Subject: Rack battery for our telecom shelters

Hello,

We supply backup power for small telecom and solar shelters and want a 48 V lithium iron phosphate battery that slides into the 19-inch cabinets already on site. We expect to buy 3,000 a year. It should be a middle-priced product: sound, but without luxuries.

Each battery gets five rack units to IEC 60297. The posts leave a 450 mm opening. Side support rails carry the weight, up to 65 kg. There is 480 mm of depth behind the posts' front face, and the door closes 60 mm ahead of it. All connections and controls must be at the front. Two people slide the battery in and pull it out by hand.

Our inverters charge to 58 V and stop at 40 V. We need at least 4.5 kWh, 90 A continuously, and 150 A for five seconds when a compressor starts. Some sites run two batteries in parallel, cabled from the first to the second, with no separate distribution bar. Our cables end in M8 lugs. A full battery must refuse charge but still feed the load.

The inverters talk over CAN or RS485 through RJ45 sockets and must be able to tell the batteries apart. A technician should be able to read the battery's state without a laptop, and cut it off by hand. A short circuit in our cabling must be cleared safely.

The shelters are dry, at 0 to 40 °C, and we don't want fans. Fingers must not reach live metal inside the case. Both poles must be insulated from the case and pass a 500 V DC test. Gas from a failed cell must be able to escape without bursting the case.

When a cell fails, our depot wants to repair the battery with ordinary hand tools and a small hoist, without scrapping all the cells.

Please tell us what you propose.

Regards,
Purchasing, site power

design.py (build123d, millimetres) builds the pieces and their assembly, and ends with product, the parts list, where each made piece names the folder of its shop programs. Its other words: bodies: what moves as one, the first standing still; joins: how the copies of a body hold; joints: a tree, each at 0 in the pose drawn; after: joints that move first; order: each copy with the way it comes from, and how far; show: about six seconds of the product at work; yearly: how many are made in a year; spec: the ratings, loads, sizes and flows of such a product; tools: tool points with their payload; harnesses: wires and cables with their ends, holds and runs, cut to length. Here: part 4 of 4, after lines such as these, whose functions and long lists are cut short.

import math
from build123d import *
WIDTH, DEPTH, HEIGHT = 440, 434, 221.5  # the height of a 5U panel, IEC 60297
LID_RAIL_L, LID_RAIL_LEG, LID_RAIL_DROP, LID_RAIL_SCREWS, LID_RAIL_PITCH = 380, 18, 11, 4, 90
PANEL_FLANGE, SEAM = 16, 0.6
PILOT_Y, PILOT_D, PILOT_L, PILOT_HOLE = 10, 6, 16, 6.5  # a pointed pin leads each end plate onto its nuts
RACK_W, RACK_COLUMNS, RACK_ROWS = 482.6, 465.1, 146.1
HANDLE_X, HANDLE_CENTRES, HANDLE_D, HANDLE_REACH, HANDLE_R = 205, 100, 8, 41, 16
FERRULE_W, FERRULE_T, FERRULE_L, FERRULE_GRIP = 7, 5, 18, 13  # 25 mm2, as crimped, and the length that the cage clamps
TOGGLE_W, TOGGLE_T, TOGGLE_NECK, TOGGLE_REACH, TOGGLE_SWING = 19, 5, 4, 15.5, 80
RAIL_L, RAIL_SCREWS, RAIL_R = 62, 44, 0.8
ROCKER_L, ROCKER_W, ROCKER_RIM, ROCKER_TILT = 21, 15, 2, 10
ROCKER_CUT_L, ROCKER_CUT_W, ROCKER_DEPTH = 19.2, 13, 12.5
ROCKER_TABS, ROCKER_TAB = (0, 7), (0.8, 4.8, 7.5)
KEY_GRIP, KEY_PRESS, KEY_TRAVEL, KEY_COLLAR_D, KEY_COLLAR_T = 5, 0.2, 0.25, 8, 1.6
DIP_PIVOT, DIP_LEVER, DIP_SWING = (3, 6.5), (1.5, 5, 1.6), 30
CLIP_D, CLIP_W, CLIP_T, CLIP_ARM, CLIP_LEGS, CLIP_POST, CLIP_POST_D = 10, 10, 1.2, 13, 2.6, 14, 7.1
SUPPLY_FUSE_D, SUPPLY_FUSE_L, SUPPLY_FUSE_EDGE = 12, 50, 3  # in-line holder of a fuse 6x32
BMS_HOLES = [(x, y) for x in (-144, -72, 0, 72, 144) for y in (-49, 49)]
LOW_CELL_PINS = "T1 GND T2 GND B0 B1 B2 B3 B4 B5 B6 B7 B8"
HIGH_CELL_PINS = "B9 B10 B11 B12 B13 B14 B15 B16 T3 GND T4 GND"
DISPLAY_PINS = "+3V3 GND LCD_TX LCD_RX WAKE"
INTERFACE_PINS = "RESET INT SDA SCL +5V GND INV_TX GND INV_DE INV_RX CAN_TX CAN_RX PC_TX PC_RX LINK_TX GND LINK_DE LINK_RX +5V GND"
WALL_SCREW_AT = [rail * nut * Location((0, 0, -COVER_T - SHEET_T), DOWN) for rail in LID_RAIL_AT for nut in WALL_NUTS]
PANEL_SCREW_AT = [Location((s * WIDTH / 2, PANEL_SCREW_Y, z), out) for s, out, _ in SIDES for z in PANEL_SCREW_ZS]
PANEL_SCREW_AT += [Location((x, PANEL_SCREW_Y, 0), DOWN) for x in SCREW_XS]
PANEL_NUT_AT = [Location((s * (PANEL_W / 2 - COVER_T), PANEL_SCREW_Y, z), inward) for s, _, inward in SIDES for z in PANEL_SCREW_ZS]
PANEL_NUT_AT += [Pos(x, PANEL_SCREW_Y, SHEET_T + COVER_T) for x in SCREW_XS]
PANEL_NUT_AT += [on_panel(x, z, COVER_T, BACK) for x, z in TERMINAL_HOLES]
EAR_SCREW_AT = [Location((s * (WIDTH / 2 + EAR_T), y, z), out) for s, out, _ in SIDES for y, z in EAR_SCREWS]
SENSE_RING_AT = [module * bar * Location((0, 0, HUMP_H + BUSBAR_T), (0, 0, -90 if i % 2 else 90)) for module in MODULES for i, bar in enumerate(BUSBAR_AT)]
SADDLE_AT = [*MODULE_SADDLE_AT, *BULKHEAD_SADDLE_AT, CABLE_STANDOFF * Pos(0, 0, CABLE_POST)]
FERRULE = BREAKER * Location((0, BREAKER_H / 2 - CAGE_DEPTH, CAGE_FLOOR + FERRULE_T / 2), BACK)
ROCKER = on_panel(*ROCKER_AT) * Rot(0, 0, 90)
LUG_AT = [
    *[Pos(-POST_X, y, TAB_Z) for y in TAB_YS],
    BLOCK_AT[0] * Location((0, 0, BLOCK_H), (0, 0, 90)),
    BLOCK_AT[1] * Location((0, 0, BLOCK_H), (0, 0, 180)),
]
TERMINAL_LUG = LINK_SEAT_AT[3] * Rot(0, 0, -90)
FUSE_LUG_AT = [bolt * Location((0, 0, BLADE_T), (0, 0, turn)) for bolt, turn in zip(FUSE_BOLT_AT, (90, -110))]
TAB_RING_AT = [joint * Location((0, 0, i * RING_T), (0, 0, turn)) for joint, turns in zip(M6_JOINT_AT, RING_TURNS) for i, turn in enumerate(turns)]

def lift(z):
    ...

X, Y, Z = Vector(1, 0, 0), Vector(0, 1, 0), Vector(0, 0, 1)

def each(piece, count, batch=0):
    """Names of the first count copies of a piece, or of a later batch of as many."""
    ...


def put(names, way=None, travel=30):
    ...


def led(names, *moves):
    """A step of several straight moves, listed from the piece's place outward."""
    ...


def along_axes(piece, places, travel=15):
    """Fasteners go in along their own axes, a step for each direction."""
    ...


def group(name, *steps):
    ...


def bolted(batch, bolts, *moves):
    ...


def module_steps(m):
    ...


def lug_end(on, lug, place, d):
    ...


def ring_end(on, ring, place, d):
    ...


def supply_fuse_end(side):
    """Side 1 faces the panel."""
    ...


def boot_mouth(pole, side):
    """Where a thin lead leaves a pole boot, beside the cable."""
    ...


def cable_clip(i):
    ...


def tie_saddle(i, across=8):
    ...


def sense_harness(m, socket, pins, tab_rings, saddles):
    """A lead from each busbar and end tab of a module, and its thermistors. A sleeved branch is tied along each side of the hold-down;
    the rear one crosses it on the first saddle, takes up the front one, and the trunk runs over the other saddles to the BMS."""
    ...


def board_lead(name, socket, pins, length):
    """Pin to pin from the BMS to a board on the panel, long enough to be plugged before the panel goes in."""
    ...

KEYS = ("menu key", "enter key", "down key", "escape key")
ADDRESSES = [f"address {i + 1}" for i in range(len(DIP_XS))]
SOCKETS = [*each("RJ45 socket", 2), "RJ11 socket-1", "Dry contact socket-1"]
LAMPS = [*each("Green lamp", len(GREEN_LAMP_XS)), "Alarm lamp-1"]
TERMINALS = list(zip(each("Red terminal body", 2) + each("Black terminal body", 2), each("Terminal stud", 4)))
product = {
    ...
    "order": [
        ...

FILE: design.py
        *module_steps(1), led("@module 2", Z * PILOT_L, Y * -20, Z * HEIGHT),
        group("hold down 1", put("Hold down-1"), put(each("Clip standoff", 3) + each("Saddle standoff", 2), -Z)),
        *module_steps(0), put("@module 1", Z, HEIGHT),
        put(each("Module washer", 8), Z, HEIGHT), put(each("Module bolt", 8), Z, HEIGHT),
        put("Cable standoff-1", Z), put(each("Tie saddle", len(SADDLE_AT)), Z, 80), put(each("Saddle screw", 4) + each("Bar saddle screw", 2), Z, 80),
        group("fuse holder", put("Fuse holder-1"), put(each("Holder insert", 2), Z)),  # both inserts stand in the mould first
        put("@fuse holder", Z, 80), put(each("Holder screw", 2), Z, 80),
        put("@BMS", -Y, 100), put(each("BMS screw", len(BMS_HOLES)), -Y, 100),

        *[group(f"terminal {i + 1}", put(stud), put(body, Y, 50)) for i, (body, stud) in enumerate(TERMINALS)],
        group("shelf", put("Board shelf-1"), put(each("Shelf standoff", 6), -Z)),
        group("display", put("Display board-1"), put(["Display screen-1", "Display frame-1"], -Y),
              *[put([f"Key switch-{i + 1}", f"Key stem-{i + 1}"], -Y) for i in range(4)], put(each("Key cap", 4), -Y)),
        group("interface", put("Interface board-1"), put(SOCKETS, Z), put(["Address switch-1", *each("Address lever", 4)], Z), put(LAMPS, -Z)),
        # The breaker clips on by a sprung catch, which isn't drawn, and comes with its cage screws
        group("breaker on rail", put("DIN rail-1"), put(["Breaker-1", "Breaker toggle-1"], X, RAIL_L),
              put("Positive link-1", -Z), put("Breaker ferrule-1", Z), put(each("Cage screw", 2), -Y, 50)),
        group("breaker unit", put("Breaker bracket-1"), put(each("Rail nut", 2), Y), put("@breaker on rail", -Y, 80), put(each("Rail screw", 2), -Y, 90)),
        group("front panel", put("Front panel-1"), *along_axes("Panel nut", PANEL_NUT_AT), put("Earth nut-1", Y),
              put(each("Bracket stud", 2) + each("Display post", 4), Y), put(each("Handle plate", 2), Y), put("@shelf", Y),
              put(each("Handle", 2), -Y), put(each("Handle washer", 4), Y), put(each("Handle screw", 4), Y),
              *[put(f"@terminal {i + 1}", -Y, 90) for i in range(4)], put(each("Flange screw", 16), -Y),
              put(each("Terminal cap", 4), -Y),
              put(["Power switch-1", "Power rocker-1"], -Y), *[put(f"Earth {part}-1", -Y) for part in ("washer", "lock washer", "screw")],
              led("@interface", Y * 4, Z * 3, Y * 60), put(each("Interface screw", 6), Z),
              put("@display", Y, 60), put(each("Display screw", 4), Y),
              put("@breaker unit", Y, 80), put(each("Bracket washer", 2), Y), put(each("Bracket nut", 2), Y),
              put("Negative link-1", Y), put("Terminal lug-1", Y),
              *[put(each(piece, 4), Y) for piece in ("Stud washer", "Stud conical washer", "Stud nut")]),
        # Both lugs on the BMS are torqued from the open front; the output cable's loop lets the panel lie face down before the case meanwhile
        put(each("Cable lug", 2, 1), -Y, 80), *bolted(1, each("Lug bolt", 2), Y * -80),
        put("@front panel", -Y, 100), *along_axes("Panel screw", PANEL_SCREW_AT),

        # Lugs and rings are listed alone, but are crimped onto their leads beforehand
        *[put(each(piece, len(SENSE_RING_AT)), Z, 80) for piece in ("Sense ring", "Sense lock washer", "Sense screw")],
        group("supply fuse", put("Holder clip-1"), put("Supply fuse-1", Y, SUPPLY_FUSE_L)), put("@supply fuse", Z, 80),
        put(each("Cable clip", 2), Z, 80), put(each("Clip screw", 3), Z, 80), put(each("Cable lug", 2), Z, 80),
        put(["Tab ring-1", "Tab ring-3"], Z, 80), put("Tab ring-2", Z, 30), *bolted(0, each("Tab bolt", 2), Z * 80),
        put(["Red pole boot-1", "Black pole boot-1"], Z, 80),  # both poles are covered before the bridge joins the modules
        put("Bridge-1", Z, 80), put("Tab ring-4", Z, 80), *bolted(2, each("Tab bolt", 2, 1), Z * 80),
        put(["Main fuse-1", "Fuse blades-1"], Z),  # the fuse closes the circuit last
        *[put(each(piece, 2), Z, 50) for piece in ("Fuse lug", "Fuse washer", "Fuse conical washer", "Fuse bolt")],
        *[group(f"lid rail {i + 1}", put(f"Lid rail-{i + 1}"), put(each("Lid nut", 3, i), -Z), put(each("Wall nut", LID_RAIL_SCREWS, i), inward))
          for i, inward in enumerate((X, -X))],

        put("@lid rail 1", Z), put("@lid rail 2", Z), *along_axes("Wall screw", WALL_SCREW_AT),
        group("tongue", put("Lid tongue-1"), put(each("Tongue nut", 3), -Z)),
        group("lid", put("Lid-1"), put("@tongue", -Z), put("Lid liner-1", -Z)),
        led("@lid", Y * PANEL_FLANGE, Z * 30), put(each("Lid screw", 12), Z),
        put("Ear-1", -X), put("Ear-2", X), *along_axes("Ear screw", EAR_SCREW_AT),
    ],
    # One supply: 16 cells in series, 51.2 V, 100 A, both poles free of the case.
    # Plus: front module, red cable, fuse (160 A), red cable, breaker (125 A), positive link, red terminals.
    # Minus: rear module, black cable, shunt and MOSFETs on the BMS, black cable, negative link, black terminals.
    # BMS: from the pack's plus by the Supply tap to a fuse of 7 A beside the pole, then by the red AWG18 lead of Sense leads 1;
    # it makes 12 V for the gates, 5 V and 3.3 V.
    # Cell voltages, balancing (70 mA) and four thermistors: Sense leads 1 (front module) and 2 (rear module) to the BMS's front end.
    # The sense leads are sleeved but have no fuses at the cells yet; each of the seventeen needs one before production.
    # Power rocker: Rocker lead to the latch of the 12 V stage; without that the MOSFETs are open.
    # With the rocker on, the BMS switches itself off on a low cell, and a charger on the terminals starts it again.
    # Data ports, dry contacts, address, reset and lamps: Interface lead, 5 V 0.3 A. Display and keys: Display lead, 3.3 V 0.06 A.
    # The controllers on the BMS and the display need firmware, which is no part of this design.
    # Earth: the M5 screw on the panel; tray, lid and ears are bonded to it by their screws, whose seats and threads are masked.
    "harnesses": [
        {"name": "Pack plus", "after": "Fuse bolt-1",
         "ends": {"tab": lug_end("End tab-1", "Cable lug-1", LUG_AT[0], 6), "fuse": lug_end("Fuse blades-1", "Fuse lug-1", FUSE_LUG_AT[0], 8)},
         "holds": {"clip": cable_clip(0)},
         "runs": [{"via": ["tab", 105, "clip", 87, "fuse"], "cover": "red sleeve"}],
         "wires": [["B+", "tab.1", "fuse.1", "25 mm2 red silicone", 100]]},
        {"name": "Breaker lead", "after": "Fuse bolt-2",
         "ends": {"fuse": lug_end("Fuse blades-1", "Fuse lug-2", FUSE_LUG_AT[1], 8),
                  "cage": {"on": "Breaker-1", "drawn": "Breaker ferrule-1", "by": "ferrule", "at": list((FERRULE * lift(FERRULE_GRIP)).position),
                           "out": [0, 0, 1]}},
         "runs": [{"via": ["fuse", 112, [-95, 20, 207], [-126, 26, 210], "cage"], "cover": "red sleeve"}],
         "wires": [["B+", "fuse.1", "cage.1", "25 mm2 red silicone", 100]]},
        {"name": "Supply tap", "after": "Tab bolt-1",
         "ends": {"tab": ring_end("End tab-1", "Tab ring-2", TAB_RING_AT[1], 6), "fuse": supply_fuse_end(-1)},
         "runs": [{"via": ["tab", 55, boot_mouth(0, -1), "fuse"], "cover": "red sleeve"}],
         "wires": [["B+", "tab.1", "fuse.1", "AWG18 red", 4]]},
        {"name": "Pack minus", "after": "Tab bolt-2",
         "ends": {"tab": lug_end("End tab-4", "Cable lug-2", LUG_AT[1], 6), "bms": lug_end("Board terminal-1", "Cable lug-3", LUG_AT[2], 6)},
         "holds": {"clip": cable_clip(1), "saddle": tie_saddle(len(SADDLE_AT) - 1, CLIP_D)},
         "runs": [{"via": ["tab", 190, "clip", 133, "saddle", 53, "bms"], "cover": "sleeve"}],
         "wires": [["B-", "tab.1", "bms.1", "25 mm2 black silicone", 100]]},
        {"name": "Output minus", "after": "@front panel",
         "ends": {"bms": lug_end("Board terminal-2", "Cable lug-4", LUG_AT[3], 6), "link": lug_end("Negative link-1", "Terminal lug-1", TERMINAL_LUG, 8)},
         "runs": [["bms", 300, [-50, 47, 58], [-92, 33, 80], [-80, 25, 118], [-42, 22, 108], "link"]],
         "wires": [["P-", "bms.1", "link.1", "25 mm2 black silicone", 100]]},
        sense_harness(0, "J4", HIGH_CELL_PINS, [("B16", "End tab-1", 0), ("PLUS", "End tab-1", 1)], saddles=(1, 4)),
        sense_harness(1, "J3", LOW_CELL_PINS, [("B0", "End tab-4", 2), ("B8", "Bridge-1", 3)], saddles=(2, 0, 3)),
        board_lead("Interface", "J7", INTERFACE_PINS, 110),
        board_lead("Display", "J8", DISPLAY_PINS, 140),
        {"name": "Rocker lead", "after": "BMS screw-1",
         "ends": {"bms": {"board": "BMS board-1", "ref": "J6"},
                  "switch": {"on": "Power switch-1", "by": "spade 4.8", "at": list((ROCKER * Pos(sum(ROCKER_TABS) / 2, 0, -ROCKER_DEPTH - 1)).position),
                             "out": [0, 1, 0], "row": [0, 0, 1], "pitch": ROCKER_TABS[1]}},
         "runs": [{"via": ["bms", 140, "switch"], "cover": "twisted"}],
         "wires": [["ROCKER", "bms.1", "switch.1", "AWG22 red", 0.001], ["ARMED", "bms.2", "switch.2", "AWG22 yellow", 0.001]]},
    ],
    "show": [
        *[{"move": {address: DIP_SWING}, "seconds": 0.2} for address in ADDRESSES],
        {"move": {"breaker": TOGGLE_SWING}, "seconds": 1.2},
        {"move": {"power": 2 * ROCKER_TILT}, "seconds": 0.6},
        {"light": True, "seconds": 0.8},
        *[{"move": {key: travel}, "seconds": 0.2} for key in KEYS for travel in (KEY_TRAVEL, 0)],
        {"move": {"power": 0}, "seconds": 0.5},
        {"move": {"breaker": 0}, "seconds": 0.8},
    ],
    "spec": {
        "size": [RACK_W, DEPTH + HANDLE_REACH + HANDLE_D / 2, HEIGHT],
        "grams": 54000,
        "volts": 51.2, "amps": 100, "watts": 5120, "cooling": "AN", "ip": 20,
        "ka": 3.5, "watts_lost": 110,  # estimates, from 0.5 milliohm a cell
        "mates": [["Ear-1", "rack 19"], ["Breaker-1", "DIN foot"], ["DIN rail-1", "DIN rail"], ["Terminal stud-1", "M8"],
                  ["Terminal stud-3", "stud M8"], ["Terminal lug-1", "lug M8"], ["Cable lug-1", "lug M6"], ["Fuse blades-1", "strip fuse 50.8"]],
        "swap": {"pull": [0, -1, 0], "grip": "Handle-1", "release": "four rack screws", "live": False, "tools": True},
        "loads": [{"on": handle, "newtons": 280, "way": [0, -1, 0]} for handle in each("Handle", 2)],  # it hangs from both handles
    },
}
